Hand-over after the visit to the field crews

The customer is a contractor that flies survey and spraying jobs with its own crews. It builds its aircraft on bare frames, fits its own motors and electronics, and repairs them itself. It wants a folding hexacopter frame, 300 a year.

**Flying.** 1300 class: opposite motor shafts about 1300 mm apart, with 22 inch (559 mm) propellers. Take-off mass is up to 33 kg, so each rotor lifts 54 N in hover and 108 N at full throttle. In a hard landing a rotor drive pushes down on its arm with 50 N. The landing gear must take twice the take-off weight. The bare frame should stay under 3 kg.

**Transport.** Folded, and measured without motors, propellers or batteries, it goes into a vehicle rack of 700 x 600 mm and 700 mm high. One person unfolds it in gloves, without tools or loose parts. All leads stay connected.

**What it carries**
- Four 6S 16 Ah packs, each up to 185 x 60 x 80 mm and 2 kg. At least two must come out without tools, with the arms up or folded.
- 17 kg of payload, whose clamps fit two 12 mm round rails 155 mm apart. The payload needs 330 mm of height above the ground.

**What it mates with**
- Motor mounts that clamp on a plain round end, 30 mm outside.
- Two 4.5 mm power leads and one signal lead to each motor.
- Power boards with 30.5 or 45 mm square hole patterns. The flight controller needs a cover.

**Upkeep.** Crews work on farm tracks, in dust. They break arms, and want to replace one at the field's edge with hex keys and a small spanner. Play that comes with wear must be adjustable, not a reason for new parts.

---

**What the loads ask for**

With shafts 1300 mm apart, neighbouring shafts in a regular hexagon stand 650 mm apart, which leaves 91 mm between 559 mm propellers. Six equal arms do it. Open, the frame is far too big for the rack, so the fold joint is the heart of the design, and it must carry the largest moment in the machine.

I put the fold pins 171.5 mm from the centre. A shaft at 650 mm then has a lever of 478.5 mm, and full throttle gives 108 N x 0.4785 m = 52 N m at the hinge, upwards. Hover gives half of that. A hard landing gives 50 N x 0.4785 m = 24 N m downwards. So thrust should press the arm onto a solid stop, and the latch need only hold the smaller load the other way.

**Which way the arms fold**

Arms that swing sideways, flat along the hub, look tidy. But a 431 mm arm that folds along the hub's side puts its tip 376 mm from the centre, or 752 mm across, and the rack has 700. Plug-in arms pack smaller, but they are loose parts and their leads must be unplugged. I fold the arms down like an umbrella. In flight they stand 5 degrees above level. After 90 degrees of travel they hang 5 degrees outward of vertical, so their own weight rests them on the folded stop.

The hub is a box: two 2 mm plates, 39 mm apart, with six 1.5 mm panels tabbed into them. The plates' middles are 41 mm apart, so an arm's 52 N m becomes 52 / 0.041 = 1.27 kN along each plate. Six M3 screws per hinge and plate share it, at about 210 N each.

Plates and tubes are phenolic laminate with carbon cloth. A 30 x 28 x 420 arm tube weighs about 57 g in it, against 103 g in aluminium. At the socket's mouth the tube sees 108 N x 438 mm / 639 mm³ = 74 MPa.

**Hinge and latch**

Each hinge has two 6 mm cheeks, 19 mm apart, in 7075-T6. Their noses stand out beyond the plates. The arm socket, also 7075-T6, has a solid knuckle between the cheeks, with 0.1 mm a side, and its back face bears on the noses. The contact lies about 13 mm above the pin, so 52 N m presses with 4 kN. The 6 mm pin is hardened 42CrMo4. Its weakest shear section is where the tapped end passes into the right cheek: 2 kN / 20.7 mm² = 97 MPa. Bending is worse, about 510 MPa by my estimate, and stays on the test list.

For the latch I first consider a plain pin through cheeks and socket, 10 mm above the fold pin. With 0.1 mm of play there, the motor moves 0.1 x 478.5 / 10 = 4.8 mm, and wear only adds to it. A sprung pawl on a wedge takes up its own play. Mine is a 6 mm wide lever on a 5 mm hardened dowel. The pawl's face rises at 4 degrees, shallow enough to lock by friction, and stands on a hardened M5 set screw in the socket's tail. Crews take up wear by turning that screw. The pawl's force acts 14.6 mm from the fold pin, so in a hard landing it carries 24 / 0.0146 = 1.64 kN, and the dowel bends at about 535 MPa.

A rising arm snaps in by itself. To fold, a finger pushes the lever through 24 degrees, against 3.5 N that rises to 6.5 N. The lever shows above and below the hub, so it can be reached from either side.

The leads must cross this joint. Lever and tail keep to the middle, and the leads pass on both sides through eyes in two acetal spacers, then between the socket's ears and through a 12 x 9.5 mm window into the tube. Two 4.5 mm leads lie side by side in 9.5 mm.

**Where four packs go**

All four under the hub would be simplest. Stacked in two layers they lower the rails by 80 mm, and the payload height falls from 373 to 293 mm. Side by side they are 240 mm wide, and cannot slide out between the folded rear arms, which leave 155 mm. So two go below and two on top.

The lower bay is 210 x 135 x 100 mm, less 3 mm under some screw heads; two packs on edge need 185 x 120 x 80. They ride on a slotted drawer plate that runs 5 mm deep in two guide bars. Two bought plungers with pull rings lock it. Ramps in the floor's rear edge lift their pins as it goes home.

The upper pair is strapped to a 225 x 196 mm tray, 43 mm above the hub on eight posts. The controller sits between, over a 104 mm opening and under an ABS canopy, with 73 mm of height in the middle.

Six 6061-T6 uprights hang the bay floor from the hub. Under the floor, two 12 x 10 mm rails sit in rubber grommets. With all 85 N of its share at mid-span, a rail bends at 85 x 196 / 4 / 87.8 = 47 MPa. The grommets' grip alone would not surely keep a rail from creeping out lengthwise and dropping the payload. So 18 mm collars, wider than the hangers' 15 mm bore, stand against the grommets at both ends, each held by a 2.5 mm spring pin through collar and rail. With the frame on end, a rail bears on one pin with 85 / (2 x 2.5 x 1) = 17 MPa. The pins drive out with a punch when a rail, or a clamp that doesn't open, is changed.

**Legs**

Folding legs would save width that the rack does not ask for, so the legs are fixed: four 20 x 18 x 510 struts that lean out 20 degrees onto two skids. Held at the hub alone, each strut would put its whole moment into a 2 mm plate through three M3 screws. A collar on the bay floor holds it a second time, 121 mm further along the strut. Standing at 33 kg, a foot carries 81 N, of which 28 N acts across the strut. That gives 11 N m at the collar, or 41 MPa, and 82 MPa at twice the weight.

The skids stand on rubber caps at their ends, while the struts are only 110 mm apart. That makes them the hardest-worked tubes of the gear, at about 85 MPa standing and 170 MPa in the landing case.

**Making it, 300 a year**

Plates are routed from sheet. Tubes are sawn, and those for arms, struts and rails are drilled too. Cheeks, sockets, uprights and clamps are milled, as their shapes change too much along their length for an extrusion. Tees are turned and then milled; posts, pivot pins and rail collars are turned. The 3,600 lead spacers are worth an injection mould, and grommets and skid caps a rubber mould. The canopy is vacuum formed, so its walls have 3 degrees of draft.

**Putting together and mending**

Hinges are built on the bench, on their left cheeks, with both pins in first. They go onto the bottom plate with the strut mounts and uprights. Panels follow, then the top plate over levers and tabs, canopy, tray, bay, legs, arms and drawer.

An arm tube comes out after two pinch screws and one cross bolt. One screw in the end of the pivot pin frees the whole arm. The M2.5 screws that pinch tubes are tightened to 0.25 N m and no more, about 500 N each, because the tubes have 1 mm walls.

**Check against the brief**

- 1300 mm between shafts: met only if the mount puts its shaft 50 mm beyond the tube's end. The plain tips span 1204 mm. For a mount that reaches less far, the arm tube must be longer by the difference. With the fold pins 522 mm above the ground, a folded shaft hangs at 522 - 478.5 = 44 mm, and on two arms it points over a skid whose top is at 21 mm, so the room for motor and mount is to be checked.
- 108 N up and 50 N down per arm: to be tested, first for the pivot pin's bending and the pawl's wear.
- Twice the weight on the skids: to be tested, skids first. Before that, the laminate's strength must be had from its supplier; if 170 MPa comes too near it, the skids need thicker walls.
- Under 3 kg: about 2.5 kg by estimate, to be weighed. I had set myself 2350 g and am some 200 g over that.
- Rack: met, at 600 x 510 and 596 mm high over the screw heads, 6 mm more than I had set myself.
- Unfolding without tools or loose parts, with leads connected: met in the layout. After a flight the latch may need about 16 N to break free, which is to be tested in gloves.
- Packs: met with the arms up. With the arms folded, the drawer passes them with only about 1 mm a side, less the play in the hinges, so that is to be tested.
- 17 kg on the rails: to be tested. The pinned collars keep the rails from creeping out of the hangers. The rails' spacing is met, at 2 x 77.5 = 155 mm. Only 5 mm is free above them, and 2.5 mm under some screw heads, so the buyer must still tell us how thick his clamps are; thicker ones need deeper hangers.
- 330 mm for the payload: met, 373 mm under the hangers.
- 30 mm motor mounts, leads, board patterns and a cover for the controller: met, by plain 30 mm tube ends, 2 x 4.5 = 9 mm of leads in the 9.5 mm window with the signal lead above them in its 12 mm height, hole squares of 30.5 and 45 mm, and the canopy.
- Arm change with hand tools: met in the layout. Whether crews can keep the pinch screws to 0.25 N m with a plain hex key is to be tested.
- Adjustable play: met for the arm's up-and-down play, at the latch's set screw. Missed sideways, as wear between knuckle and cheeks has no adjustment. Before release, one cheek of each hinge needs a set screw that bears on the knuckle; its place beside the pivot pin and its drag on the fold have to be worked out. The model doesn't have these set screws yet.
- Dust: not shown. The hub has open slots, and fold pins, pawls and drawer grooves have no seals. They have to be run in dust before release, and get wipers or covers where they grind or jam.

Three more points remain. Nothing but weight holds the folded arms down, so the frame needs a strap, fixed to it so that it is no loose part; the model has none yet. Two of them hang between struts that leave 90 mm, and 87 mm at the tees. The motors' width is still to be asked of the buyer, and wider ones need struts further apart. And the upper tray covers the canopy's screws, so it comes off first, with eight screws of its own.

design.py (build123d, millimetres) builds the pieces and their assembly, and ends with product, the parts list, where each made piece names the folder of its shop programs. Its other words: bodies: what moves as one, the first standing still; joins: how the copies of a body hold; joints: a tree, each at 0 in the pose drawn; after: joints that move first; holds_by: the pair that keeps a setting, or hand, or load; stops: copies that meet at the end of a range; springs: their two ends; order: each copy with the way it comes from, and how far; show: about six seconds of the product at work; comes_out: pulls right out; carries: the load of its use; yearly: how many are made in a year; spec: the ratings, loads, sizes and flows of such a product. Part 1 of 2:

FILE: design.py
"""Six-arm umbrella-folding carbon frame with an upper battery tray and a battery drawer; sold without motors or electrics."""
from functools import cache
from math import asin, atan2, cos, degrees, hypot, radians, sin, sqrt, tan

from build123d import *


def polar(r, angle):
    return Vector(r * cos(radians(angle)), r * sin(radians(angle)))


def quarters(x, y):
    return [(x, y), (x, -y), (-x, y), (-x, -y)]


# ---- Materials
CARBON = "phenolic laminate"
ALLOY, HARD_ALLOY = "aluminium 6061-T6", "aluminium 7075-T6"
RUBBER = "rubber EPDM"

# ---- Screws: ISO 4762, class 12.9, sizes by thread. All that have no nylon nut go in with medium thread locker,
# but for the canopy's four, which have a nylon patch and go in dry, as the liquid would crack its ears.
# The M2.5 screws that pinch a tube, in arm sockets, strut mounts, collars and tees, are tightened to 0.25 N m and no further.
PITCH = {2.5: 0.45, 3: 0.5, 5: 0.8}
CLEAR = {2.5: 2.7, 3: 3.2}
THREAD_DEPTH, PILOT_DEPTH = 7, 8.5  # blind threads

# ---- Tubes: outside diameter, length. The frame spans 1204 over the plain 30 mm tips, which take the buyer's motor mounts.
TUBE_WALL = 1
ARM_D, ARM_L = 30, 420
STRUT_D, STRUT_L = 20, 510
SKID_D, SKID_L = 16, 500
RAIL_D, RAIL_L = 12, 248  # standard 12 mm gimbal rails, 155 apart
CLAMP_PLAY, SLIT, LEAD_IN = 0.1, 1, 0.3

# ---- Hub
ARMS = 6
PLATE_T, HUB_H, HUB_APOTHEM = 2, 43, 137.5
HUB_GAP = HUB_H - 2 * PLATE_T
LOBE_W, LOBE_ROOT_R, LOBE_TIP_R = 32, 10, 1.5
PANEL_T, PANEL_L, PANEL_APOTHEM = 1.5, 118, 133.5
TAB_L, TAB_X, TAB_PLAY, TAB_RELIEF = 10, 37, 0.2, 2.2
PORT, PORT_X, PORT_R = 15, -28, 1.1
LEVER_SLOT_W, SLOT_R = 7.6, 1.1
TOP_LEVER_SLOT, BOTTOM_LEVER_SLOT = (143.5, 160.5), (136, 154.5)
HATCH, HATCH_R = 104, 20  # opening under the canopy
AERIAL_SLOT, AERIAL_Y = (14, 4), -100
MAST_HOLES = [*quarters(32, 108), *quarters(41, 108), (107.5, 0), (-107.5, 0)]
LEAD_SLOT, LEAD_Y = (32, 14), 108  # way for the battery leads
BOARD_HOLES = quarters(15.25, 15.25) + quarters(22.5, 22.5)  # 30.5 and 45 mm board patterns
SPACER_D, SPACER_AT = 6, quarters(62, 40)  # pillars between the plates

# ---- Fold hinge. Origin on the fold pin: x outward, y up, z along the pin.
PIVOT_R, PIVOT_H = 171.5, 17.5
DIHEDRAL, FOLD = 5, 90
CHEEK_T, CHEEK_GAP, CHEEK_EDGE = 6, 19, 0.6
CHEEK_OUT = CHEEK_GAP / 2 + CHEEK_T
CHEEK_BACK, CHEEK_FOOT, CHEEK_POST = -50.5, -13, -5
CHEEK_LOW, CHEEK_HIGH = PLATE_T - PIVOT_H, HUB_H - PLATE_T - PIVOT_H
NOSE, NOSE_TOP, NOSE_R, NOSE_TIP_R = 5, 14.5, 5.5, 1.5  # both stop faces lie NOSE from the pin
CORNER_R = 2.2
CHEEK_WINDOWS = [(-24.5, 11.5, -11.5, 21.8), (-25.5, -13, -20.3, 1), (-43.5, 9.5, -33, 20.5)]
WINDOW_R = 1.6
TOP_SCREWS, BOTTOM_SCREWS = (-8, -27.5, -47), (-16.5, -31.5, -47)
SCREW_LINE = (CHEEK_GAP + CHEEK_T) / 2
SAFETY_D, SAFETY_AT = 2.5, Vector(0, 10)  # left open; in line through cheeks and ears when the arm is up
RUN_PLAY, SLIP_PLAY, SIDE_PLAY = 0.05, 0.03, 0.1
# The greased pivot pin passes the left cheek; a screw draws its tapped end onto the floor of a seat in the right one
PIVOT_D, PIVOT_L, PIVOT_SEAT, PIVOT_TIP = 6, 30, 4.9, 0.5
PIVOT_HEAD_D, PIVOT_HEAD_H, PIVOT_HEAD_EDGE, PIVOT_KEY, PIVOT_KEY_DEPTH, PIVOT_KEY_PILOT = 7.5, 1.5, 0.6, 3, 2.5, 3.2

# ---- Latch: a sprung pawl stands on the flat point of a hardened set screw in the tail of the arm socket
LATCH_AT, RELEASE = Vector(-27, 8), 24
LATCH_PIN_D, LATCH_PIN_L, PIN_SEAT = 5, 26, 4.2  # ISO 8734 dowel; 50 N on an arm's tip puts 1.5 kN on it
# The pawl's face is an arc about a centre beside the pin: it rises steadily from its toe, at a self-locking PAWL_WEDGE.
# With the arm on its stop, the catch screw is set from below, and locked, so that the lever's heel just lifts off the bridge, by TAKE_UP degrees;
# the lever then stands upright, PAWL_TOE degrees onto the face. Wear is taken up at the screw. The heel keeps the pawl from running on
# while the hinge gives under thrust, so that it is not wedged fast after landing
PAWL_L, PAWL_WAY, PAWL_WEDGE, PAWL_TOE, PAWL_TOE_R, TAKE_UP = 17, -45, 4, 10, 0.5, 0.5
PAWL_CENTRE = polar(PAWL_L * sin(radians(PAWL_WEDGE)), PAWL_WAY - 90)
CATCH_AT = LATCH_AT + PAWL_CENTRE + polar(PAWL_L, PAWL_WAY)
CATCH_D, CATCH_L, CATCH_OUT = 5, 6, 0.8  # ISO 4026 set screw, 45H
LEVER_W, LEVER_T, LEVER_BACK, LEVER_BOSS, LEVER_WEB, LEVER_KNEE, KNEE_R = 6, 3, 3.5, 4.2, -6, -1, 6
CURL_TOP, CURL_BOTTOM, CURL_ANGLE, CURL_L, CURL_R = 26.5, -31.5, 45, 7, 12
HEEL_X, HEEL_T, HEEL_STOP = -11, 3, -3.5
HEEL_Y = round(HEEL_STOP - HEEL_X * sin(radians(TAKE_UP)), 1)
# Lever and tail work in the middle of the hinge. The motor leads pass on both sides of them, where nothing moves,
# through eyes in the latch spacers; a peg in the cheek keeps each eye upright
LATCH_SPACER_D, LATCH_SPACER_BORE, SPACER_WALL, SPACER_DRAFT = 7.5, 5.1, 1.2, 1
LATCH_SPACER_L = (CHEEK_GAP - LEVER_W) / 2 - SIDE_PLAY
EYE_TOP, PEG_D, PEG_L, PEG_Y, PEG_PLAY, PEG_SEAT = 15, 2, 1.5, -5, 0.2, 2
PEG_AT = LATCH_AT + Vector(0, PEG_Y)
SPRING_D, SPRING_WIRE, SPRING_COILS, SPRING_FREE, SPRING_L = 4.6, 0.6, 16, 25.5, 18  # 3.5 N at the curl when shut, 6.5 N open
SPRING_Y, SPRING_SEAT, SPRING_SEAT_D, SPRING_WELL_D, SPRING_DROP = -12, 1.5, 4.8, 5.8, 0.4
SPRING_END = LATCH_AT + Vector(LEVER_BACK + SPRING_SEAT, SPRING_Y)
# The bridge keys the cheeks together, seats the spring and stops the lever both ways
BRIDGE_W, BRIDGE_H, BRIDGE_R, BRIDGE_KEY, BRIDGE_PLAY, BRIDGE_BOLT_Y = 12, 13, 2, 1, 0.05, 3.5
BRIDGE_Y = LATCH_AT.Y + HEEL_STOP - BRIDGE_H / 2
BRIDGE_REACH = BRIDGE_R - LEVER_BACK + (BRIDGE_H - BRIDGE_R - HEEL_STOP) * sin(radians(RELEASE))
BRIDGE_FRONT = round(LATCH_AT.X + BRIDGE_R - BRIDGE_REACH / cos(radians(RELEASE)), 2)
BRIDGE_AT = Vector(BRIDGE_FRONT - BRIDGE_W / 2, BRIDGE_Y)
BRIDGE_BOLT = BRIDGE_AT + Vector(0, BRIDGE_BOLT_Y)
BRIDGE_L = CHEEK_GAP + 2 * BRIDGE_KEY
WELL_FLOOR = SPRING_END - Vector(SPRING_L, SPRING_DROP) - BRIDGE_AT

# ---- Arm socket. Origin on the fold pin: x along the arm. Sized for 50 N m, twice the moment in hover.
SOCKET_D, SOCKET_Y, SOCKET_MOUTH = 32.5, 3.5, 40.5
SOCKET_FLOOR, FLOOR_FILLET = 10, 1  # the tube stops where the fillet begins
TUBE_SEAT = SOCKET_FLOOR + FLOOR_FILLET
FORK_W, FORK_GAP = CHEEK_GAP - 2 * SIDE_PLAY, 9.5  # two ears, on a knuckle that is solid from cheek to cheek
FORK_TOP, FORK_LOW, FORK_BACK, FORK_TOP_R, FORK_WAIST_R, FORK_ROOT_R = 13, -9, -5.5, 4.5, 3.2, 1.5
TAIL_W, TAIL_R = 8, 1.2
CATCH_ON_ARM, SAFETY_ON_ARM = CATCH_AT.rotate(Axis.Z, -DIHEDRAL), SAFETY_AT.rotate(Axis.Z, -DIHEDRAL)
CATCH_WAY = polar(1, PAWL_WAY - DIHEDRAL)
TAIL_AT = CATCH_ON_ARM + CATCH_WAY * CATCH_OUT
LEAD_WAY, LEAD_WAY_R = (4.5, 16.5), 3.2  # between the ears and through the floor, for two 4.5 mm motor leads and a signal lead
LUG_W, LUG_L, LUG_TIP, LUG_R, LUG_ROOT_R = 10, 13, -19.2, 3, 2.1
PINCH_AT = [(31, -16.2), (37, -16.2)]
RELIEF_W, RELIEF_L = 2, 14  # the slit ends in this cross slot, which frees the clamp from the rest of the barrel
RELIEF_X = SOCKET_MOUTH - LUG_L - RELIEF_W / 2
CROSS_BOLT_X = 22  # this bolt only pins the tube; its nylon nut is just snug
SAW_D = 25
SOCKET_SAW_AT = (33.4, -22.5)  # where the slitting saw stops

# ---- Canopy, posts and upper tray
CANOPY_HALF, CANOPY_CORNER, CANOPY_EAVE, CANOPY_H, CANOPY_ROOF = 87, 33, 22, 34.5, 42
CANOPY_T, CANOPY_DRAFT, CANOPY_R = 1.7, 3, 3.5  # drawn from 2 mm sheet
CANOPY_BAND, CANOPY_BAND_H, CANOPY_BAND_R = 1.5, 5, 2  # the step round its foot
CANOPY_LIP = 0.5  # what trimming leaves of the flange
CANOPY_SCREWS, CANOPY_EAR, CANOPY_EAR_R = quarters(92.5, 45), 7, 3.2
CLINCH_HOLE = 4.2  # press nuts under the top plate
POST_L, POST_D, POST_WAIST, POST_END, POST_TAPER = 43, 5, 4.2, 8, 1
POST_AT = quarters(107.5, 41) + quarters(107.5, 70.5)
TRAY_W, TRAY_L, TRAY_R = 225, 196, 30
STRAP_SLOT_W = 3
TRAY_SLOT_L, TRAY_PITCH, TRAY_COUNT = 26, (9.4, 38), (21, 5)

# ---- Battery bay: clear 210 x 135 x 100
BAY_L, BAY_W, BAY_H = 210, 135, 100
UPRIGHT_L, UPRIGHT_W, UPRIGHT_T, UPRIGHT_SCREW = 108, 12, 6, 3.5
UPRIGHT_END, UPRIGHT_RECESS_W, UPRIGHT_RECESS = 11, 9, 3
UPRIGHT_HOLE, UPRIGHT_PITCH, UPRIGHT_HOLES = 8, 11, 8
FRONT_WINDOW_W, FRONT_WINDOW_R, FRONT_RUNG, FRONT_WINDOWS = 9, 3.2, 2, 3
FOOT_H, FOOT_POCKET, FOOT_POCKET_DEPTH = 9, (7, 5), 0.6
GUIDE_L, GUIDE_W, GUIDE_H, GUIDE_Y, GUIDE_SCREWS = 150, 7.5, 10.5, 5, (-65, 0, 65)
GROOVE_W, GROOVE_DEPTH, GROOVE_Z = 2.3, 5.3, UPRIGHT_L - BAY_H - PLATE_T
# The drawer is laid on the guides' ramped tongues and pushed under their flared lips. Both ends are alike
TONGUE_L, TONGUE_RAMP, GROOVE_FLARE = 15, (7, 3.5), (8, 1.7)
SIDE_UPRIGHT_AT = quarters(BAY_W / 2 + GUIDE_W + UPRIGHT_T / 2, 52)
FLOOR_FRONT, FLOOR_REAR, FLOOR_HALF, FLOOR_WAIST, FLOOR_R = -113, 117, 87.5, 82.5, 6
FRONT_UPRIGHT_AT = [(x, FLOOR_FRONT + UPRIGHT_T / 2) for x in (29, -29)]
EAR_W, EAR_TIP, EAR_TIP_R, EAR_OUTER_R, EAR_INNER_R = 22, 135, 8, 22, 8
DRAWER_W, DRAWER_FRONT, DRAWER_R = BAY_W + 10, -100, 3  # runs 5 deep in each guide
FOOT_T = DRAWER_FRONT - FLOOR_FRONT
DRAWER_SLOT_L, DRAWER_ROWS = 20, [-77 + 41 * k for k in range(5)]
DRAWER_COLUMNS, DRAWER_PITCH = [9.5 + 8 * k for k in range(8)], 8
FINGER_SLOT, FINGER_Y = (16, 7), 103.5
LOCK_THREAD, LOCK_PIN_D, LOCK_TRAVEL, PLUNGER_FLATS = 6, 3, 3.5, 8
# The plungers stand as far in as the bay's clear width lets them, so that the drawer passes between the folded arms
LOCK_AT = [(side * (BAY_W + PLUNGER_FLATS) / 2, 108) for side in (1, -1)]
LOCK_EAR, LOCK_EAR_R, LOCK_EAR_TAPER = 7, 4.8, 12
RAMP_D, RAMP_L, RAMP_DEPTH = 10, 5.5, 2.3  # a sloping flute in the floor's rear edge lifts each pin as the drawer is pushed home
LOCK_SEAT, LOCK_HOLE = 6.2, 3.6  # the pin finds its hole with the drawer 0.3 off
RAIL_X, RAIL_DROP, HANGER_Y = 77.5, 11, 98
HANGER_W, HANGER_T, HANGER_BORE, HANGER_SCREW, HANGER_DRILL = 21, 5, 15, 6, 9
GROMMET_D, GROMMET_LIP, GROMMET_GRIP = 17, 1.5, 0.5  # the rail squeezes the wall by 14%
RAIL_COLLAR_D, RAIL_COLLAR_L, RAIL_PIN_D, RAIL_PIN_L = 18, 6, 2.5, 16  # pinned on against the grommets, so that no rail creeps out
RAIL_COLLAR_Y = HANGER_Y + HANGER_T / 2 + GROMMET_LIP + RAIL_COLLAR_L / 2

# ---- Landing gear
SPLAY, STRUT_X, STRUT_Y = 20, 108, 55
MOUNT_D, MOUNT_L, MOUNT_SEAT, MOUNT_WAY = 23, 29, 4.5, 17
MOUNT_SCREWS = [(1, 15.5), (1, -15.5), (-15, 0)]  # on the plate, from the strut's axis
MOUNT_EAR_W, MOUNT_SIDE_EAR, MOUNT_BACK_EAR, MOUNT_EAR_TIP = 8.6, 6, 1.5, 19.5
MOUNT_LUG_W, MOUNT_LUG_R, MOUNT_PINCH = 10, 3, (14.9, 22.5)
MOUNT_PIN_Z = 19  # a cross hole through mount and strut, left open
MOUNT_RELIEF, MOUNT_EAR_R = 33, 4.2
COLLAR_T, COLLAR_L, COLLAR_SPAN, COLLAR_LUG, COLLAR_SCREW_Y, COLLAR_SCREW_X = 8, 36.5, 35, 10, 14.3, -24.5
COLLAR_GAP, CAP_LUG, CAP_D, CAP_STEP, CAP_SHOULDER = 1.6, 4, 23.4, 11.8, 5.2
COLLAR_DROP = UPRIGHT_L + PLATE_T + COLLAR_T / 2
COLLAR_X = STRUT_X + COLLAR_DROP * tan(radians(SPLAY))
TEE_D, TEE_TOP, TEE_SEAT, TEE_BARREL, TEE_WAIST, TEE_WAY, TEE_BOLT = 23, 33, 9, 19, 14, 14, 28
TEE_PLAY, TEE_GRIP = 0.2, 0.04  # the slit tee springs onto the skid; the bolt pinches the skid first and the strut next
LEG_L = MOUNT_SEAT + STRUT_L + TEE_SEAT
BUMPER_D, BUMPER_L, BUMPER_END, BUMPER_NECK, BUMPER_GROOVE, BUMPER_FACE = 26, 28, 5, 20, 22, 23
BUMPER_RIBS, BUMPER_GRIP = [(3, 12), (15.5, 24)], 0.8
TRACK = STRUT_X + LEG_L * sin(radians(SPLAY))
HUB_Z = BUMPER_D / 2 + LEG_L * cos(radians(SPLAY))
FLOOR_Z = HUB_Z - UPRIGHT_L - PLATE_T

UP = (Align.CENTER, Align.CENTER, Align.MIN)
DOWN = (Align.CENTER, Align.CENTER, Align.MAX)
ARM_ANGLES = [k * 360 / ARMS for k in range(ARMS)]


# ---------------------------------------------------------------- features

def outline(*corners):
    """A face through corners (x, y) or (x, y, radius)."""
    with BuildSketch() as shape:
        Polygon(*[tuple(c[:2]) for c in corners], align=None)
        for x, y, *radius in corners:
            if radius:
                fillet(shape.vertices().sort_by_distance((x, y, 0))[0], radius[0])
    return shape.sketch


def xy(point, *radius):
    return (point.X, point.Y, *radius)


def window(x0, y0, x1, y1, radius):
    return outline((x0, y0, radius), (x1, y0, radius), (x1, y1, radius), (x0, y1, radius))


def turned(point, angle):
    return xy(Vector(*point).rotate(Axis.Z, angle))


def hole(at, along, d, depth):
    """A round hole, as a tool to subtract."""
    return Solid.make_cylinder(d / 2, depth, Plane(origin=at, z_dir=along))


def blind_thread(at, along, d):
    """A tapped hole with the tap drill's run-out under it."""
    return hole(at, along, d, THREAD_DEPTH).fuse(hole(at, along, d - PITCH[d], PILOT_DEPTH))


def lead_in(at, along, d):
    return Solid.make_cone(d / 2 + LEAD_IN, d / 2, LEAD_IN, Plane(origin=at, z_dir=along))


def seat(at, along, d, depth):
    """A bore with a lead-in at its mouth."""
    return hole(at, along, d, depth).fuse(lead_in(at, along, d))


def blend(sketch, circle_r, radius, centre=(0, 0)):
    """Rounds the corners in which lugs meet a round body."""
    fillet([v for v in sketch.vertices() if abs(hypot(v.X - centre[0], v.Y - centre[1]) - circle_r) < 1e-4
            and any(e.geom_type == GeomType.LINE and e.distance_to(v) < 1e-4 for e in sketch.edges())], radius)


# ---------------------------------------------------------------- carbon plates

def hub_outline(tip):
    root = (HUB_APOTHEM - LOBE_W / 2 * sin(radians(180 / ARMS))) / cos(radians(180 / ARMS))
    lobe = [(root, -LOBE_W / 2, LOBE_ROOT_R), (tip, -LOBE_W / 2, LOBE_TIP_R), (tip, LOBE_W / 2, LOBE_TIP_R), (root, LOBE_W / 2, LOBE_ROOT_R)]
    return outline(*[(*turned(c[:2], a), c[2]) for a in ARM_ANGLES for c in lobe])


def hinge_holes(row):
    return [turned((PIVOT_R + x, side * SCREW_LINE), a) for a in ARM_ANGLES for x in row for side in (1, -1)]


def hub_slots(lever_slot):
    """Slots for the latch levers and for the tabs of the side panels."""
    start, end = lever_slot
    with BuildSketch() as slots:
        with PolarLocations((start + end) / 2, ARMS):
            RectangleRounded(end - start, LEVER_SLOT_W, SLOT_R)
        with PolarLocations(PANEL_APOTHEM + PANEL_T / 2, ARMS, start_angle=180 / ARMS):
            with Locations((0, TAB_X), (0, -TAB_X)):
                SlotCenterToCenter(TAB_L, PANEL_T + TAB_PLAY, rotation=90)
    return slots.sketch


MOUNT_HOLES = [(side * (STRUT_X + dx), y + dy) for side in (1, -1) for y in (STRUT_Y, -STRUT_Y) for dx, dy in MOUNT_SCREWS]
UPRIGHT_HOLES_AT = ([(x, y + s * UPRIGHT_SCREW) for x, y in SIDE_UPRIGHT_AT for s in (1, -1)]
                    + [(x + s * UPRIGHT_SCREW, y) for x, y in FRONT_UPRIGHT_AT for s in (1, -1)])
GUIDE_HOLES = [(side * (BAY_W + GUIDE_W) / 2, GUIDE_Y + y) for side in (1, -1) for y in GUIDE_SCREWS]
HANGER_AT = quarters(RAIL_X, HANGER_Y)
HANGER_HOLES = [(x + s * HANGER_SCREW, y) for x, y in HANGER_AT for s in (1, -1)]
COLLAR_HOLES = quarters(COLLAR_X + COLLAR_SCREW_X, STRUT_Y)
TRAY_SLOTS = [((i - TRAY_COUNT[0] // 2) * TRAY_PITCH[0], (j - TRAY_COUNT[1] // 2) * TRAY_PITCH[1]) for j in range(TRAY_COUNT[1]) for i in range(TRAY_COUNT[0])]
DRAWER_SLOTS = [(side * x, y) for y in DRAWER_ROWS for side in (1, -1) for x in DRAWER_COLUMNS[0 if y in (DRAWER_ROWS[0], DRAWER_ROWS[-1]) else 1:]]


def make_top_plate():
    with BuildPart() as plate:
        with BuildSketch():
            add(hub_outline(PIVOT_R + CHEEK_POST))
            add(hub_slots(TOP_LEVER_SLOT), mode=Mode.SUBTRACT)
            RectangleRounded(HATCH, HATCH, HATCH_R, mode=Mode.SUBTRACT)
            with Locations((0, AERIAL_Y)):
                SlotOverall(*AERIAL_SLOT, mode=Mode.SUBTRACT)
            with Locations(*hinge_holes(TOP_SCREWS), *POST_AT, *SPACER_AT, *MAST_HOLES):
                Circle(CLEAR[3] / 2, mode=Mode.SUBTRACT)
            with Locations(*CANOPY_SCREWS):
                Circle(CLINCH_HOLE / 2, mode=Mode.SUBTRACT)
        extrude(amount=PLATE_T)
    return plate.part


def make_bottom_plate():
    with BuildPart() as plate:
        with BuildSketch():
            add(hub_outline(PIVOT_R + CHEEK_FOOT))
            add(hub_slots(BOTTOM_LEVER_SLOT), mode=Mode.SUBTRACT)
            with Locations((0, LEAD_Y)):
                SlotOverall(*LEAD_SLOT, mode=Mode.SUBTRACT)
            with Locations(*hinge_holes(BOTTOM_SCREWS), *MOUNT_HOLES, *SPACER_AT, *BOARD_HOLES):
                Circle(CLEAR[3] / 2, mode=Mode.SUBTRACT)
            with Locations(*UPRIGHT_HOLES_AT):
                Circle(CLEAR[2.5] / 2, mode=Mode.SUBTRACT)
        extrude(amount=PLATE_T)
    return plate.part


def make_side_panel():
    with BuildPart() as panel:
        with BuildSketch():
            Rectangle(PANEL_L, HUB_GAP)
            with Locations((TAB_X, 0), (-TAB_X, 0)):
                Rectangle(TAB_L, HUB_H)
                with Locations(*quarters((TAB_L + TAB_RELIEF) / 2, HUB_GAP / 2)):  # reliefs let the tabs seat
                    Circle(TAB_RELIEF / 2, mode=Mode.SUBTRACT)
        extrude(amount=PANEL_T)
    return panel.part


def make_port_panel():
    with BuildPart() as panel:
        add(make_side_panel())
        with BuildSketch():
            with Locations((PORT_X, 0)):
                RectangleRounded(PORT, PORT, PORT_R)
        extrude(amount=PANEL_T, mode=Mode.SUBTRACT)
    return panel.part


def make_upper_tray():
    with BuildPart() as tray:
        with BuildSketch():
            RectangleRounded(TRAY_W, TRAY_L, TRAY_R)
            with Locations(*TRAY_SLOTS):
                SlotOverall(TRAY_SLOT_L, STRAP_SLOT_W, rotation=90, mode=Mode.SUBTRACT)
            with Locations(*POST_AT):
                Circle(CLEAR[3] / 2, mode=Mode.SUBTRACT)
        extrude(amount=PLATE_T)
    return tray.part


def ramp_axis(x):
    """The middle line of the flute behind a lock hole: its two ends, both clear of the floor."""
    slope = Vector(0, -RAMP_L, RAMP_DEPTH)
    foot = Vector(x, FLOOR_REAR, PLATE_T - RAMP_DEPTH) + slope.normalized().rotate(Axis.X, -90) * RAMP_D / 2
    return foot - slope * 0.1, foot + slope * 1.2


def floor_outline():
    near, far = STRUT_Y - EAR_W / 2, STRUT_Y + EAR_W / 2
    ear = [(FLOOR_WAIST, near, EAR_INNER_R), (EAR_TIP, near, EAR_TIP_R), (EAR_TIP, far, EAR_TIP_R), (FLOOR_HALF, far, EAR_OUTER_R)]
    side = [(FLOOR_HALF, FLOOR_FRONT, FLOOR_R), *[(x, -y, r) for x, y, r in ear[::-1]], *ear, (FLOOR_HALF, FLOOR_REAR, FLOOR_R)]
    return outline(*side, *[(-x, y, r) for x, y, r in side[::-1]])


def make_bay_floor():
    with BuildPart() as floor:
        with BuildSketch():
            add(floor_outline())
            with Locations(*UPRIGHT_HOLES_AT, *GUIDE_HOLES, *HANGER_HOLES):
                Circle(CLEAR[2.5] / 2, mode=Mode.SUBTRACT)
            with Locations(*COLLAR_HOLES):
                Circle(CLEAR[3] / 2, mode=Mode.SUBTRACT)
            with Locations(*LOCK_AT):
                Circle(LOCK_HOLE / 2, mode=Mode.SUBTRACT)
        extrude(amount=PLATE_T)
        for start, end in (ramp_axis(x) for x, y in LOCK_AT):
            add(hole(start, end - start, RAMP_D, (end - start).length), mode=Mode.SUBTRACT)
    return floor.part


def make_drawer():
    (x, y), rear = LOCK_AT[0], DRAWER_FRONT + BAY_L
    side = [(DRAWER_W / 2, DRAWER_FRONT, DRAWER_R), (DRAWER_W / 2, y - LOCK_EAR_R - LOCK_EAR_TAPER, LOCK_EAR_TAPER),
            (x + LOCK_EAR_R, y - LOCK_EAR_R, LOCK_EAR_TAPER), (x + LOCK_EAR_R, y + LOCK_EAR, LOCK_EAR), (x - LOCK_EAR, y + LOCK_EAR, DRAWER_R),
            (x - 2 * LOCK_EAR, rear, DRAWER_R)]
    with BuildPart() as drawer:
        with BuildSketch():
            add(outline(*side, *[(-x, y, r) for x, y, r in side[::-1]]))
            with Locations(*DRAWER_SLOTS):
                SlotOverall(DRAWER_SLOT_L, STRAP_SLOT_W, rotation=90, mode=Mode.SUBTRACT)
            with Locations((0, FINGER_Y)):
                SlotOverall(*FINGER_SLOT, mode=Mode.SUBTRACT)
            with Locations(*LOCK_AT):
                Circle(LOCK_SEAT / 2, mode=Mode.SUBTRACT)
        extrude(amount=PLATE_T)
    return drawer.part


# ---------------------------------------------------------------- carbon tubes

# Cross holes: how far along the tube, diameter, direction
ARM_HOLES = [(CROSS_BOLT_X - TUBE_SEAT, CLEAR[3], 0)]
STRUT_HOLES = [(TEE_BOLT - TEE_SEAT, CLEAR[2.5], 0), (STRUT_L + MOUNT_SEAT - MOUNT_PIN_Z, CLEAR[2.5], 90)]
RAIL_HOLES = [(RAIL_L / 2 + s * RAIL_COLLAR_Y, RAIL_PIN_D, 0) for s in (1, -1)]


def tube(d, length, cross_holes=()):
    with BuildPart() as piece:
        with BuildSketch():
            Circle(d / 2)
            Circle(d / 2 - TUBE_WALL, mode=Mode.SUBTRACT)
        extrude(amount=length)
        for z, size, angle in cross_holes:
            add(hole(polar(d, angle) + Vector(0, 0, z), polar(-1, angle), size, 2 * d), mode=Mode.SUBTRACT)
    return piece.part


def make_arm_tube():
    return tube(ARM_D, ARM_L, ARM_HOLES)


def make_strut():
    return tube(STRUT_D, STRUT_L, STRUT_HOLES)


def make_skid():
    return tube(SKID_D, SKID_L)


def make_rail():
    return tube(RAIL_D, RAIL_L, RAIL_HOLES)


# ---------------------------------------------------------------- fold hinge

CHEEK_TAPS = ([((x, CHEEK_HIGH, CHEEK_T / 2), (0, -1, 0)) for x in TOP_SCREWS]
              + [((x, CHEEK_LOW, CHEEK_T / 2), (0, 1, 0)) for x in BOTTOM_SCREWS])


def cheek_outline():
    """The nose's front stops the arm in flight, its underside stops it folded."""
    c, s = cos(radians(DIHEDRAL)), sin(radians(DIHEDRAL))
    return outline((CHEEK_BACK, CHEEK_LOW), (CHEEK_FOOT, CHEEK_LOW), (CHEEK_FOOT, (CHEEK_FOOT * s - NOSE) / c, CORNER_R),
                   (*turned((NOSE, -NOSE), DIHEDRAL), NOSE_R), ((NOSE - NOSE_TOP * s) / c, NOSE_TOP, NOSE_TIP_R),
                   (CHEEK_POST, NOSE_TOP, CORNER_R), (CHEEK_POST, CHEEK_HIGH), (CHEEK_BACK, CHEEK_HIGH))


def bridge_section(play=0):
    w, h = BRIDGE_W / 2 + play, BRIDGE_H / 2 + play
    return window(-w, -h, w, h, BRIDGE_R + play)


CHEEK_SEATS = [(LATCH_AT, LATCH_PIN_D + SLIP_PLAY, PIN_SEAT), (PEG_AT, PEG_D + PEG_PLAY, PEG_SEAT), (Vector(), PIVOT_D, PIVOT_SEAT)]


@cache
def make_right_cheek():
    with BuildPart() as cheek:
        with BuildSketch():
            add(cheek_outline())
            for corners in CHEEK_WINDOWS:
                add(window(*corners, WINDOW_R), mode=Mode.SUBTRACT)
        extrude(amount=CHEEK_T)
        chamfer(cheek.faces().sort_by(Axis.Z)[-1].edges(), CHEEK_EDGE)
        extrude(Pos(BRIDGE_AT) * bridge_section(BRIDGE_PLAY), BRIDGE_KEY, mode=Mode.SUBTRACT)
        chamfer(cheek.faces().sort_by(Axis.Z)[0].inner_wires().sort_by_distance(BRIDGE_AT)[0].edges(), LEAD_IN)
        add([seat(at, (0, 0, 1), d, depth) for at, d, depth in CHEEK_SEATS], mode=Mode.SUBTRACT)
        for at, d in ((Vector(), CLEAR[3]), (BRIDGE_BOLT, CLEAR[3]), (SAFETY_AT, SAFETY_D)):
            add(hole(at, (0, 0, 1), d, CHEEK_T), mode=Mode.SUBTRACT)
        add([blind_thread(at, along, 3) for at, along in CHEEK_TAPS], mode=Mode.SUBTRACT)
    return cheek.part


def make_left_cheek():
    with BuildPart() as cheek:
        add(make_right_cheek())
        mirror(about=Plane.XY, mode=Mode.REPLACE)
        Hole(PIVOT_D / 2)
    return cheek.part


def make_bridge():
    with BuildPart() as bridge:
        extrude(bridge_section(), BRIDGE_L / 2, both=True)
        add(hole((0, BRIDGE_BOLT_Y, -BRIDGE_L / 2), (0, 0, 1), CLEAR[3], BRIDGE_L), mode=Mode.SUBTRACT)
        add(hole(WELL_FLOOR, (1, 0, 0), SPRING_WELL_D, BRIDGE_W), mode=Mode.SUBTRACT)
    return bridge.part


def lever_outline():
    """Origin on the latch pin: a finger curl above and below the hub, the pawl in front, the heel behind."""
    front, toe = LEVER_BACK + LEVER_T, PAWL_CENTRE + polar(PAWL_L, PAWL_WAY + PAWL_TOE)
    knee, root = Vector(front, LEVER_KNEE), Vector(front, PAWL_CENTRE.Y - sqrt(PAWL_L ** 2 - (front - PAWL_CENTRE.X) ** 2))

    def curl(y, up):
        bend = Vector(front, y)
        end = bend + polar(CURL_L, up * (90 + CURL_ANGLE))
        return [xy(bend, CURL_R), xy(end, 0.45 * LEVER_T), xy(end + polar(LEVER_T, up * (180 + CURL_ANGLE)), 0.45 * LEVER_T),
                (LEVER_BACK, y - up * LEVER_T * tan(radians(CURL_ANGLE / 2)), CURL_R - LEVER_T)]

    back = [(LEVER_BACK, LEVER_BOSS, WINDOW_R), (-LEVER_BOSS / 2, LEVER_BOSS, KNEE_R), (HEEL_X, HEEL_Y + HEEL_T, HEEL_T / 2), (HEEL_X, HEEL_Y, HEEL_T / 6),
            (-LEVER_BOSS, HEEL_Y, WINDOW_R), (-LEVER_BOSS / 3, -LEVER_BOSS, LEVER_T), (LEVER_BACK, LEVER_WEB, WINDOW_R)]
    with BuildSketch() as shape:
        with BuildLine():
            Polyline(root, knee, toe)
            RadiusArc(toe, root, PAWL_L)
        make_face()
        add(outline(*curl(CURL_TOP, 1), *back, *curl(CURL_BOTTOM, -1)[::-1]))
        for corner, radius in ((knee, KNEE_R), (toe, PAWL_TOE_R), (root, WINDOW_R)):
            fillet(shape.vertices().sort_by_distance(corner)[0], radius)
    return shape.sketch


def make_latch_lever():
    with BuildPart() as lever:
        extrude(lever_outline(), LEVER_W / 2, both=True)
        add([seat((0, 0, s * LEVER_W / 2), (0, 0, -s), LATCH_PIN_D + RUN_PLAY, LEVER_W / 2) for s in (1, -1)], mode=Mode.SUBTRACT)
        add(hole((LEVER_BACK - LEVER_T, SPRING_Y, 0), (1, 0, 0), SPRING_SEAT_D, LEVER_T + SPRING_SEAT), mode=Mode.SUBTRACT)
    return lever.part


def make_pivot_pin():
    """Origin under the head; the shank points along z."""
    head, shank = PIVOT_HEAD_D / 2, (PIVOT_D - RUN_PLAY) / 2
    with BuildPart() as pin:
        revolve(Plane.XZ * outline((0, -PIVOT_HEAD_H), (head - PIVOT_HEAD_EDGE, -PIVOT_HEAD_H), (head, PIVOT_HEAD_EDGE - PIVOT_HEAD_H), (head, 0), (shank, 0),
                                   (shank, PIVOT_L - PIVOT_TIP), (shank - PIVOT_TIP, PIVOT_L), (0, PIVOT_L)), Axis.Z)
        add([blind_thread((0, 0, PIVOT_L), (0, 0, -1), 3), hole((0, 0, -PIVOT_HEAD_H), (0, 0, 1), PIVOT_KEY - 0.1, PIVOT_KEY_PILOT)], mode=Mode.SUBTRACT)
        with BuildSketch(Plane.XY.offset(-PIVOT_HEAD_H)):
            RegularPolygon(PIVOT_KEY / 2, 6, major_radius=False)
        extrude(amount=PIVOT_KEY_DEPTH, mode=Mode.SUBTRACT)
    return pin.part


def make_latch_spacer():
    """Origin on the latch pin, on the face toward the lever. Boss, wall and roof make an eye, which the cheek closes."""
    r = LATCH_SPACER_D / 2
    with BuildSketch() as boss:
        Circle(r)
        with Locations((0, PEG_Y / 2)):
            SlotCenterToCenter(-PEG_Y, PEG_D + SPACER_WALL / 2, rotation=90)
        blend(boss, r, SPACER_WALL / 2)
    with BuildSketch() as roof:
        with Locations((0, EYE_TOP - SPACER_WALL / 2)):
            SlotOverall(LATCH_SPACER_D, SPACER_WALL)
    with BuildPart() as spacer:
        with BuildSketch():
            add([boss.sketch, roof.sketch])
            Rectangle(LATCH_SPACER_D, EYE_TOP - SPACER_WALL / 2, align=(Align.CENTER, Align.MIN))
        extrude(amount=SPACER_WALL)
        for section in (boss, roof):
            extrude(Plane.XY.offset(SPACER_WALL) * section.sketch, LATCH_SPACER_L - SPACER_WALL, taper=SPACER_DRAFT)
        add(hole((0, PEG_Y, LATCH_SPACER_L), (0, 0, 1), PEG_D, PEG_L))
        Hole(LATCH_SPACER_BORE / 2)
    return spacer.part


def make_latch_spring():
    with BuildPart() as spring:
        Cylinder(SPRING_D / 2, SPRING_L, align=UP)
        Hole(SPRING_D / 2 - SPRING_WIRE)
    return spring.part


def fork_outline():
    """Ears, knuckle and tail. The tail's back is square to the catch screw, and its tip parallel to it."""
    up = CATCH_WAY.rotate(Axis.Z, 90)
    tip = TAIL_AT - up * TAIL_W / 2
    waist, heel = tip + up * (FORK_BACK - tip.X) / up.X, tip + CATCH_WAY * (FORK_LOW - tip.Y) / CATCH_WAY.Y
    return outline((NOSE, FORK_LOW), (NOSE, FORK_TOP), (FORK_BACK, FORK_TOP, FORK_TOP_R), xy(waist, FORK_WAIST_R), xy(tip, TAIL_R), xy(heel, TAIL_R))


def fork_root():
    """The fillet under the knuckle, where thrust pulls hardest on the floor."""
    with BuildSketch() as root:
        with Locations((NOSE, FORK_LOW)):
            Rectangle(FORK_ROOT_R, FORK_ROOT_R, align=Align.MAX)
        with Locations((NOSE - FORK_ROOT_R, FORK_LOW - FORK_ROOT_R)):
            Circle(FORK_ROOT_R, mode=Mode.SUBTRACT)
    return root.sketch


def socket_section():
    """Across the arm at the mouth: the barrel and its clamp lug."""
    with BuildSketch() as section:
        with Locations((SOCKET_Y, 0)):
            Circle(SOCKET_D / 2)
        add(outline((LUG_TIP, -LUG_W / 2), (0, -LUG_W / 2), (0, LUG_W / 2), (LUG_TIP, LUG_W / 2)))
        blend(section, SOCKET_D / 2, LUG_ROOT_R, (SOCKET_Y, 0))
    return section.sketch


def lug_outline():
    start = SOCKET_MOUTH - LUG_L
    return outline((start, LUG_TIP, LUG_R), (SOCKET_MOUTH, LUG_TIP, LUG_R), (SOCKET_MOUTH, SOCKET_D), (start, SOCKET_D))


def lead_way():
    return window(LEAD_WAY[0], -FORK_GAP / 2, LEAD_WAY[1], FORK_GAP / 2, LEAD_WAY_R)


def clamp_relief():
    """Seen from under the arm, in x and z."""
    with BuildSketch() as slot:
        with Locations((RELIEF_X, 0)):
            SlotOverall(RELIEF_L, RELIEF_W, rotation=90)
    return slot.sketch


def saw_cut(at, run):
    """What the slitting saw takes on its way from `at` along `run`."""
    with BuildSketch() as cut:
        SlotCenterPoint(Vector(*at) + Vector(*run) / 2, at, SAW_D)
    return cut.sketch


def make_arm_socket():
    with BuildPart() as bore:
        add(seat((SOCKET_MOUTH, SOCKET_Y, 0), (-1, 0, 0), ARM_D + CLAMP_PLAY, SOCKET_MOUTH - SOCKET_FLOOR))
        fillet(bore.edges().sort_by(Axis.X)[0], FLOOR_FILLET)
    with BuildPart() as fork:
        extrude(fork_outline() + fork_root(), FORK_W / 2, both=True)
        for side, align in ((1, Align.MIN), (-1, Align.MAX)):
            with Locations((FORK_BACK, 0, side * TAIL_W / 2)):
                Box(SOCKET_D, SOCKET_D, FORK_W, align=(Align.MAX, Align.CENTER, align), mode=Mode.SUBTRACT)
        add(hole((NOSE, SOCKET_Y, 0), (-1, 0, 0), SOCKET_D, SOCKET_D), mode=Mode.INTERSECT)
    with BuildPart() as socket:
        extrude(Plane.YZ.offset(SOCKET_MOUTH - LUG_L) * socket_section(), LUG_L)
        extrude(lug_outline(), SOCKET_D, both=True, mode=Mode.INTERSECT)
        add([hole((NOSE, SOCKET_Y, 0), (1, 0, 0), SOCKET_D, SOCKET_MOUTH - LUG_L - NOSE), fork.part])
        add(bore.part, mode=Mode.SUBTRACT)
        extrude(Plane.YZ.offset(SOCKET_FLOOR) * lead_way(), -SOCKET_D, mode=Mode.SUBTRACT)
        add(seat((0, 0, -FORK_W / 2), (0, 0, 1), PIVOT_D, FORK_W), mode=Mode.SUBTRACT)
        add(hole(SAFETY_ON_ARM + Vector(0, 0, -FORK_W / 2), (0, 0, 1), SAFETY_D, FORK_W), mode=Mode.SUBTRACT)
        add(hole(CATCH_ON_ARM, CATCH_WAY, CATCH_D, 2 * CATCH_L), mode=Mode.SUBTRACT)
        for at in PINCH_AT:
            add([hole((*at, 0), (0, 0, 1), 2.5, LUG_W), hole((*at, 0), (0, 0, -1), CLEAR[2.5], LUG_W)], mode=Mode.SUBTRACT)
        add(hole((CROSS_BOLT_X, SOCKET_Y + SOCKET_D, 0), (0, -1, 0), CLEAR[3], 2 * SOCKET_D), mode=Mode.SUBTRACT)
        extrude(Plane.XZ * clamp_relief(), SOCKET_D, mode=Mode.SUBTRACT)
        extrude(saw_cut(SOCKET_SAW_AT, (SAW_D, 0)), SLIT / 2, both=True, mode=Mode.SUBTRACT)
    return socket.part


# ---------------------------------------------------------------- canopy and posts

def octagon(grow):
    half, cut = CANOPY_HALF + grow, CANOPY_CORNER + grow * (2 - sqrt(2))
    return [turned(p, a) for a in (0, 90, 180, 270) for p in ((half, cut - half), (half, half - cut))]


@cache
def canopy_body(inset):
    """Eight drafted walls under a hipped roof; with an inset, the room inside."""
    slope = (CANOPY_H - CANOPY_EAVE) / (CANOPY_HALF - CANOPY_ROOF)
    roof_base = CANOPY_ROOF + CANOPY_H / slope
    with BuildPart() as body:
        loft([outline(*octagon(-inset)).face(), Pos(0, 0, CANOPY_H) * outline(*octagon(-inset - CANOPY_H * tan(radians(CANOPY_DRAFT)))).face()])
        with BuildSketch(Plane.XY.offset(-inset)):
            Rectangle(2 * roof_base, 2 * roof_base)
        with BuildSketch(Plane.XY.offset(CANOPY_H - inset)):
            Rectangle(2 * CANOPY_ROOF, 2 * CANOPY_ROOF)
        loft(mode=Mode.INTERSECT)
        fillet([e for e in body.edges() if e.bounding_box().max.Z > 1], CANOPY_R - inset)
        band = extrude(canopy_foot(CANOPY_BAND - inset), CANOPY_BAND_H - inset, taper=CANOPY_DRAFT, mode=Mode.PRIVATE)
        add(band.solid().fillet(CANOPY_BAND_R - inset, band.edges().group_by(Axis.Z)[-1]))
    return body.part


def canopy_foot(grow):
    return outline(*[(*p, CANOPY_R + grow) for p in octagon(grow)])


def canopy_flange():
    """A narrow lip with an ear for each screw."""
    edge = CANOPY_HALF + CANOPY_BAND + CANOPY_LIP
    with BuildSketch() as flange:
        add(canopy_foot(CANOPY_BAND + CANOPY_LIP))
        for x, y in CANOPY_SCREWS[:2]:
            with Locations((0, y)):
                SlotCenterToCenter(2 * x, CANOPY_EAR)
        fillet([v for v in flange.vertices() if abs(abs(v.X) - edge) < 1e-4 and abs(abs(v.Y) - abs(y)) < CANOPY_EAR / 2 + 0.1], CANOPY_EAR_R)
    return flange.sketch


def make_canopy():
    with BuildPart() as canopy:
        add(canopy_body(0))
        extrude(canopy_flange(), CANOPY_T)
        add(canopy_body(CANOPY_T), mode=Mode.SUBTRACT)
        add([hole((*at, 0), (0, 0, 1), CLEAR[3], CANOPY_T) for at in CANOPY_SCREWS], mode=Mode.SUBTRACT)
    return canopy.part


def pillar(d, length, waist=None):
    """A round post, tapped M3 at both ends."""
    half = [(d / 2 - LEAD_IN, 0), (d / 2, LEAD_IN)] + ([(d / 2, POST_END), (waist / 2, POST_END + POST_TAPER)] if waist else [])
    with BuildPart() as post:
        revolve(Plane.XZ * outline((0, 0), *half, *[(r, length - z) for r, z in half[::-1]], (0, length)), Axis.Z)
        add([blind_thread((0, 0, 0), (0, 0, 1), 3), blind_thread((0, 0, length), (0, 0, -1), 3)], mode=Mode.SUBTRACT)
    return post.part


def make_tray_post():
    return pillar(POST_D, POST_L, POST_WAIST)


def make_hub_spacer():
    return pillar(SPACER_D, HUB_GAP)


# ---------------------------------------------------------------- battery bay

UPRIGHT_TAPS = [((x, s * UPRIGHT_SCREW, UPRIGHT_T / 2), (way, 0, 0)) for x, way in ((0, 1), (UPRIGHT_L, -1)) for s in (1, -1)]
UPRIGHT_ROW = [(UPRIGHT_L / 2 + (k - (UPRIGHT_HOLES - 1) / 2) * UPRIGHT_PITCH, 0) for k in range(UPRIGHT_HOLES)]


def upright_recess():
    return window(UPRIGHT_END - 1, -UPRIGHT_RECESS_W / 2, UPRIGHT_L - UPRIGHT_END + 1, UPRIGHT_RECESS_W / 2, FRONT_WINDOW_R)


def make_side_upright():
    with BuildPart() as upright:
        Box(UPRIGHT_L, UPRIGHT_W, UPRIGHT_T, align=(Align.MIN, Align.CENTER, Align.MIN))
        extrude(Plane.XY.offset(UPRIGHT_T) * upright_recess(), -UPRIGHT_RECESS, mode=Mode.SUBTRACT)
        with Locations(*UPRIGHT_ROW):
            Hole(UPRIGHT_HOLE / 2)
        add([blind_thread(at, along, 2.5) for at, along in UPRIGHT_TAPS], mode=Mode.SUBTRACT)
    return upright.part


def front_windows():
    pitch = (UPRIGHT_L - 2 * UPRIGHT_END + FRONT_RUNG) / FRONT_WINDOWS
    return [window(UPRIGHT_END + k * pitch, -FRONT_WINDOW_W / 2, UPRIGHT_END + (k + 1) * pitch - FRONT_RUNG, FRONT_WINDOW_W / 2, FRONT_WINDOW_R)
            for k in range(FRONT_WINDOWS)]


def foot_pocket():
    (length, width), x = FOOT_POCKET, UPRIGHT_END / 2
    return window(x - length / 2, -width / 2, x + length / 2, width / 2, WINDOW_R)


def make_front_upright():
    with BuildPart() as upright:
        Box(UPRIGHT_L, UPRIGHT_W, UPRIGHT_T, align=(Align.MIN, Align.CENTER, Align.MIN))
        Box(FOOT_H, UPRIGHT_W, FOOT_T, align=(Align.MIN, Align.CENTER, Align.MIN))  # the foot stops the drawer
        for opening in front_windows():
            extrude(opening, UPRIGHT_T, mode=Mode.SUBTRACT)
        extrude(foot_pocket(), FOOT_POCKET_DEPTH, mode=Mode.SUBTRACT)
        add([blind_thread(at, along, 2.5) for at, along in UPRIGHT_TAPS], mode=Mode.SUBTRACT)
    return upright.part


def guide_outline():
    tip, (run, drop) = GUIDE_L / 2 + TONGUE_L, TONGUE_RAMP
    end = [(tip, 0), (tip, GROOVE_Z - drop), (tip - run, GROOVE_Z), (GUIDE_L / 2, GROOVE_Z), (GUIDE_L / 2, GUIDE_H)]
    return outline(*end, *[(-x, z) for x, z in end[::-1]])


def groove_outline():
    lip, (run, rise) = GROOVE_Z + GROOVE_W, GROOVE_FLARE
    end = [(GUIDE_L / 2, GROOVE_Z), (GUIDE_L / 2, lip + rise), (GUIDE_L / 2 - run, lip)]
    return outline(*end, *[(-x, z) for x, z in end[::-1]])


def make_drawer_guide():
    with BuildPart() as guide:
        extrude(Plane.XZ * guide_outline(), GUIDE_W / 2, both=True)
        extrude(Plane.XZ.offset(-GUIDE_W / 2) * groove_outline(), GROOVE_DEPTH, mode=Mode.SUBTRACT)
        with Locations(*[(x, 0) for x in GUIDE_SCREWS]):
            Hole(2.5 / 2)
    return guide.part


def hanger_outline():
    with BuildSketch() as shape:
        Circle(HANGER_W / 2)
        Rectangle(HANGER_W, RAIL_DROP, align=(Align.CENTER, Align.MIN))
    return shape.sketch


def make_rail_hanger():
    with BuildPart() as hanger:
        extrude(hanger_outline(), HANGER_T / 2, both=True)
        Hole(HANGER_BORE / 2)
        add([hole((s * HANGER_SCREW, RAIL_DROP, 0), (0, -1, 0), 2.5, HANGER_DRILL) for s in (1, -1)], mode=Mode.SUBTRACT)
    return hanger.part


def grommet_outline():
    edge, face = GROMMET_LIP / 3, HANGER_T / 2 + GROMMET_LIP
    half = [(HANGER_BORE / 2, HANGER_T / 2), (GROMMET_D / 2, HANGER_T / 2, edge), (GROMMET_D / 2, face, edge), (0, face)]
    return outline(*[(r, -z, *more) for r, z, *more in half[::-1]], *half)


def make_grommet():
    with BuildPart() as grommet:
        revolve(Plane.XZ * grommet_outline(), Axis.Z)
        Hole((RAIL_D - GROMMET_GRIP) / 2)
    return grommet.part


def make_rail_collar():
    """z runs along the rail; the spring pin passes along x."""
    with BuildPart() as collar:
        Cylinder(RAIL_COLLAR_D / 2, RAIL_COLLAR_L)
        chamfer(collar.edges().filter_by(GeomType.CIRCLE), LEAD_IN)
        Hole((RAIL_D + CLAMP_PLAY) / 2)
        add(hole((-RAIL_COLLAR_D, 0, 0), (1, 0, 0), RAIL_PIN_D, 2 * RAIL_COLLAR_D), mode=Mode.SUBTRACT)
    return collar.part


# ---------------------------------------------------------------- landing gear

LEANING = Plane.XY.rotated((0, -SPLAY, 0))  # the hub's underside on a strut mount; square to the strut on a collar
LEAN = LEANING.z_dir


def mount_section(side_ears=False, back_ear=False, lug=False):
    with BuildSketch() as section:
        Circle(MOUNT_D / 2)
        if side_ears:
            SlotOverall(2 * MOUNT_EAR_TIP, MOUNT_EAR_W, rotation=90)
        if back_ear:
            with Locations((-MOUNT_EAR_TIP / 2, 0)):
                SlotOverall(MOUNT_EAR_TIP, MOUNT_EAR_W)
        if lug:
            Rectangle(MOUNT_PINCH[0] + MOUNT_LUG_R, MOUNT_LUG_W, align=(Align.MIN, Align.CENTER))
        blend(section, MOUNT_D / 2, LUG_ROOT_R if lug else MOUNT_EAR_R)
    return section.sketch


def mount_lug_outline():
    x, z = MOUNT_PINCH
    with BuildSketch() as shape:
        with Locations((x, z)):
            Circle(MOUNT_LUG_R)
            Rectangle(2 * MOUNT_D, 2 * MOUNT_LUG_R, align=(Align.MAX, Align.CENTER))
    return shape.sketch


MOUNT_TOP = -MOUNT_EAR_TIP * tan(radians(SPLAY))

def make_strut_mount():
    """z runs down the strut from the underside of the hub; x points outward."""
    x, z = MOUNT_PINCH
    with BuildPart() as mount:
        extrude(Plane.XY.offset(z) * mount_section(lug=True), MOUNT_LUG_R, both=True)
        extrude(Plane.XZ * mount_lug_outline(), MOUNT_D, both=True, mode=Mode.INTERSECT)
        add(hole((0, 0, MOUNT_SIDE_EAR), (0, 0, 1), MOUNT_D, MOUNT_L - MOUNT_SIDE_EAR))
        extrude(Plane.XY.offset(MOUNT_SIDE_EAR) * mount_section(side_ears=True), MOUNT_BACK_EAR - MOUNT_SIDE_EAR)
        extrude(Plane.XY.offset(MOUNT_BACK_EAR) * mount_section(side_ears=True, back_ear=True), MOUNT_TOP - 1 - MOUNT_BACK_EAR)
        split(bisect_by=LEANING)
        add(seat((0, 0, MOUNT_L), (0, 0, -1), STRUT_D + CLAMP_PLAY, MOUNT_L - MOUNT_SEAT), mode=Mode.SUBTRACT)
        Hole(MOUNT_WAY / 2)
        add([hole(LEANING.from_local_coords(at), LEAN, 3, PILOT_DEPTH) for at in MOUNT_SCREWS], mode=Mode.SUBTRACT)
        add([hole((x, 0, z), (0, -1, 0), 2.5, MOUNT_LUG_W), hole((x, 0, z), (0, 1, 0), CLEAR[2.5], MOUNT_LUG_W)], mode=Mode.SUBTRACT)
        add(hole((0, MOUNT_D, MOUNT_PIN_Z), (0, -1, 0), SAFETY_D, 2 * MOUNT_D), mode=Mode.SUBTRACT)
        Box(MOUNT_D, SLIT, MOUNT_L, align=(Align.MIN, Align.CENTER, Align.MIN), mode=Mode.SUBTRACT)  # slit from mouth to flange, so that the barrel closes freely
    return mount.part


def collar_ends():
    with BuildSketch() as ends:
        SlotOverall(COLLAR_SPAN, COLLAR_T)
    return ends.sketch


def strut_way():
    return hole(-LEAN * STRUT_D, LEAN, STRUT_D + CLAMP_PLAY, 2 * STRUT_D)


def collar_outline():
    side = [(-COLLAR_L, EAR_W / 2), (-COLLAR_LUG, EAR_W / 2, LUG_ROOT_R), (-COLLAR_LUG, COLLAR_SPAN / 2), (-COLLAR_GAP / 2, COLLAR_SPAN / 2)]
    return outline(*[(x, -y, *r) for x, y, *r in side], *side[::-1])


def make_collar_arm():
    with BuildPart() as arm:
        extrude(collar_outline(), COLLAR_T / 2, both=True)
        extrude(Plane.YZ * collar_ends(), -COLLAR_L, mode=Mode.INTERSECT)
        add(strut_way(), mode=Mode.SUBTRACT)
        add([hole((0, s * COLLAR_SCREW_Y, 0), (-1, 0, 0), 2.5, COLLAR_LUG) for s in (1, -1)], mode=Mode.SUBTRACT)
        with Locations((COLLAR_SCREW_X, 0)):
            Hole(3 / 2)
    return arm.part


def cap_section():
    with BuildSketch() as section:
        Circle(CAP_D / 2)
        with Locations((CAP_SHOULDER, 0)):
            Rectangle(CAP_D, 2 * COLLAR_SPAN, align=(Align.MAX, Align.CENTER))
        blend(section, CAP_D / 2, LUG_ROOT_R)
    return section.sketch


def make_collar_cap():
    with BuildPart() as cap:
        extrude(Plane.YZ.offset(COLLAR_GAP / 2) * collar_ends(), CAP_LUG - COLLAR_GAP / 2)
        with Locations((CAP_LUG, 0, 0)):
            Box(CAP_D / 2, 2 * CAP_STEP, COLLAR_T, align=(Align.MIN, Align.CENTER, Align.CENTER))
        extrude(LEANING * cap_section(), STRUT_D, both=True, mode=Mode.INTERSECT)
        add(strut_way(), mode=Mode.SUBTRACT)
        add([hole((0, s * COLLAR_SCREW_Y, 0), (1, 0, 0), CLEAR[2.5], CAP_LUG) for s in (1, -1)], mode=Mode.SUBTRACT)
    return cap.part


def tee_outline():
    """Seen along the skid: the barrel, and flanks that run up to the strut's sleeve."""
    wide, r = TEE_D / 2 + 0.5, TEE_BARREL / 2
    touch = polar(r, degrees(atan2(TEE_WAIST, wide) + asin(r / hypot(wide, TEE_WAIST))) - 90)
    with BuildSketch() as shape:
        Circle(r)
        Polygon(xy(touch), (wide, TEE_WAIST), (wide, TEE_TOP), (-wide, TEE_TOP), (-wide, TEE_WAIST), (-touch.X, touch.Y), align=None)
    return shape.sketch


def make_tee():
    """Origin on the skid's axis, which runs along y; z runs up the strut. One bolt draws the slit shut on both tubes."""
    with BuildPart() as tee:
        add(hole((0, 0, TEE_TOP), (0, 0, -1), TEE_D, TEE_TOP + TEE_D))
        extrude(Plane.XZ * tee_outline(), TEE_D, both=True, mode=Mode.INTERSECT)
        add(seat((0, 0, TEE_TOP), (0, 0, -1), STRUT_D + TEE_PLAY, TEE_TOP - TEE_SEAT), mode=Mode.SUBTRACT)
        add(hole((0, 0, 0), (0, 0, 1), TEE_WAY, TEE_TOP), mode=Mode.SUBTRACT)
        add([seat((0, s * TEE_D / 2, 0), (0, -s, 0), SKID_D - TEE_GRIP, TEE_D / 2) for s in (1, -1)], mode=Mode.SUBTRACT)
        add(hole((-TEE_D, 0, TEE_BOLT), (1, 0, 0), CLEAR[2.5], 2 * TEE_D), mode=Mode.SUBTRACT)
        Box(SLIT, 2 * TEE_D, TEE_TOP, align=UP, mode=Mode.SUBTRACT)
    return tee.part


def bumper_outline():
    (a, b), (c, d) = BUMPER_RIBS
    r = BUMPER_D / 2
    return outline((0, 0), (BUMPER_FACE / 2, 0, 1.5), (BUMPER_FACE / 2, a, 0.5), (r, a, 0.9), (r, b, 1.2), (BUMPER_GROOVE / 2, b, 0.6), (BUMPER_GROOVE / 2, c, 0.6),
                   (r, c, 1.2), (r, d, 1.8), (BUMPER_NECK / 2, d, 0.8), (BUMPER_NECK / 2, BUMPER_L, 0.8), (0, BUMPER_L))


def make_skid_cap():
    with BuildPart() as cap:
        revolve(Plane.XZ * bumper_outline(), Axis.Z)
        add(hole((0, 0, BUMPER_END), (0, 0, 1), SKID_D - BUMPER_GRIP, BUMPER_L), mode=Mode.SUBTRACT)
    return cap.part


# ---------------------------------------------------------------- bought parts

def make_screw(d, length):
    head, key = {2.5: (4.5, 2), 3: (5.5, 2.5)}[d]
    with BuildPart() as screw:
        Cylinder(head / 2, d, align=UP)
        chamfer(screw.edges().sort_by(Axis.Z)[-1], d / 12)
        Cylinder(d / 2, length, align=DOWN)
        chamfer(screw.edges().sort_by(Axis.Z)[0], 0.12 * d)
        with BuildSketch(Plane.XY.offset(d)):
            RegularPolygon(key / 2, 6, major_radius=False)
        extrude(amount=-0.55 * d, mode=Mode.SUBTRACT)
    return screw.part


def make_nut(d, flats, height, collar=0):
    with BuildPart() as nut:
        with BuildSketch():
            RegularPolygon(flats / 2, 6, major_radius=False)
        extrude(amount=height)
        if collar:
            Cylinder(0.47 * flats, height + collar, align=UP)
            fillet(nut.edges().sort_by(Axis.Z)[-1], 0.5)
        Hole(d / 2)
    return nut.part


def make_press_nut():
    with BuildPart() as nut:
        Cylinder(6.3 / 2, 1.5, align=UP)
        Cylinder(CLINCH_HOLE / 2, 0.9, align=DOWN)
        Hole(3 / 2)
    return nut.part


def make_pin(d, length):
    with BuildPart() as pin:
        Cylinder(d / 2, length, align=UP)
        chamfer(pin.edges().filter_by(GeomType.CIRCLE), LEAD_IN)
    return pin.part


def make_catch_screw():
    """Origin on the end with the key socket; the flat point lies down z."""
    with BuildPart() as screw:
        Cylinder(CATCH_D / 2, CATCH_L, align=DOWN)
        chamfer(screw.edges().sort_by(Axis.Z)[0], 0.12 * CATCH_D)
        with BuildSketch():
            RegularPolygon(CATCH_D / 4, 6, major_radius=False)
        extrude(amount=-0.4 * CATCH_L, mode=Mode.SUBTRACT)
    return screw.part


PLUNGER_NECK, PLUNGER_HEAD, PLUNGER_EYE, PLUNGER_RING = 6.5, 5, 8, 13


def make_plunger_body():
    """Origin on the drawer's top face."""
    with BuildPart() as body:
        with BuildSketch():
            RegularPolygon(PLUNGER_FLATS / 2, 6, major_radius=False)
        extrude(amount=PLUNGER_HEAD)
        Cylinder(LOCK_THREAD / 2, PLUNGER_NECK, align=DOWN)
        Hole(LOCK_PIN_D / 2 + SLIP_PLAY)
        Cylinder(LOCK_PIN_D / 2 + 0.7, LOCK_TRAVEL + 1, mode=Mode.SUBTRACT)
    return body.part
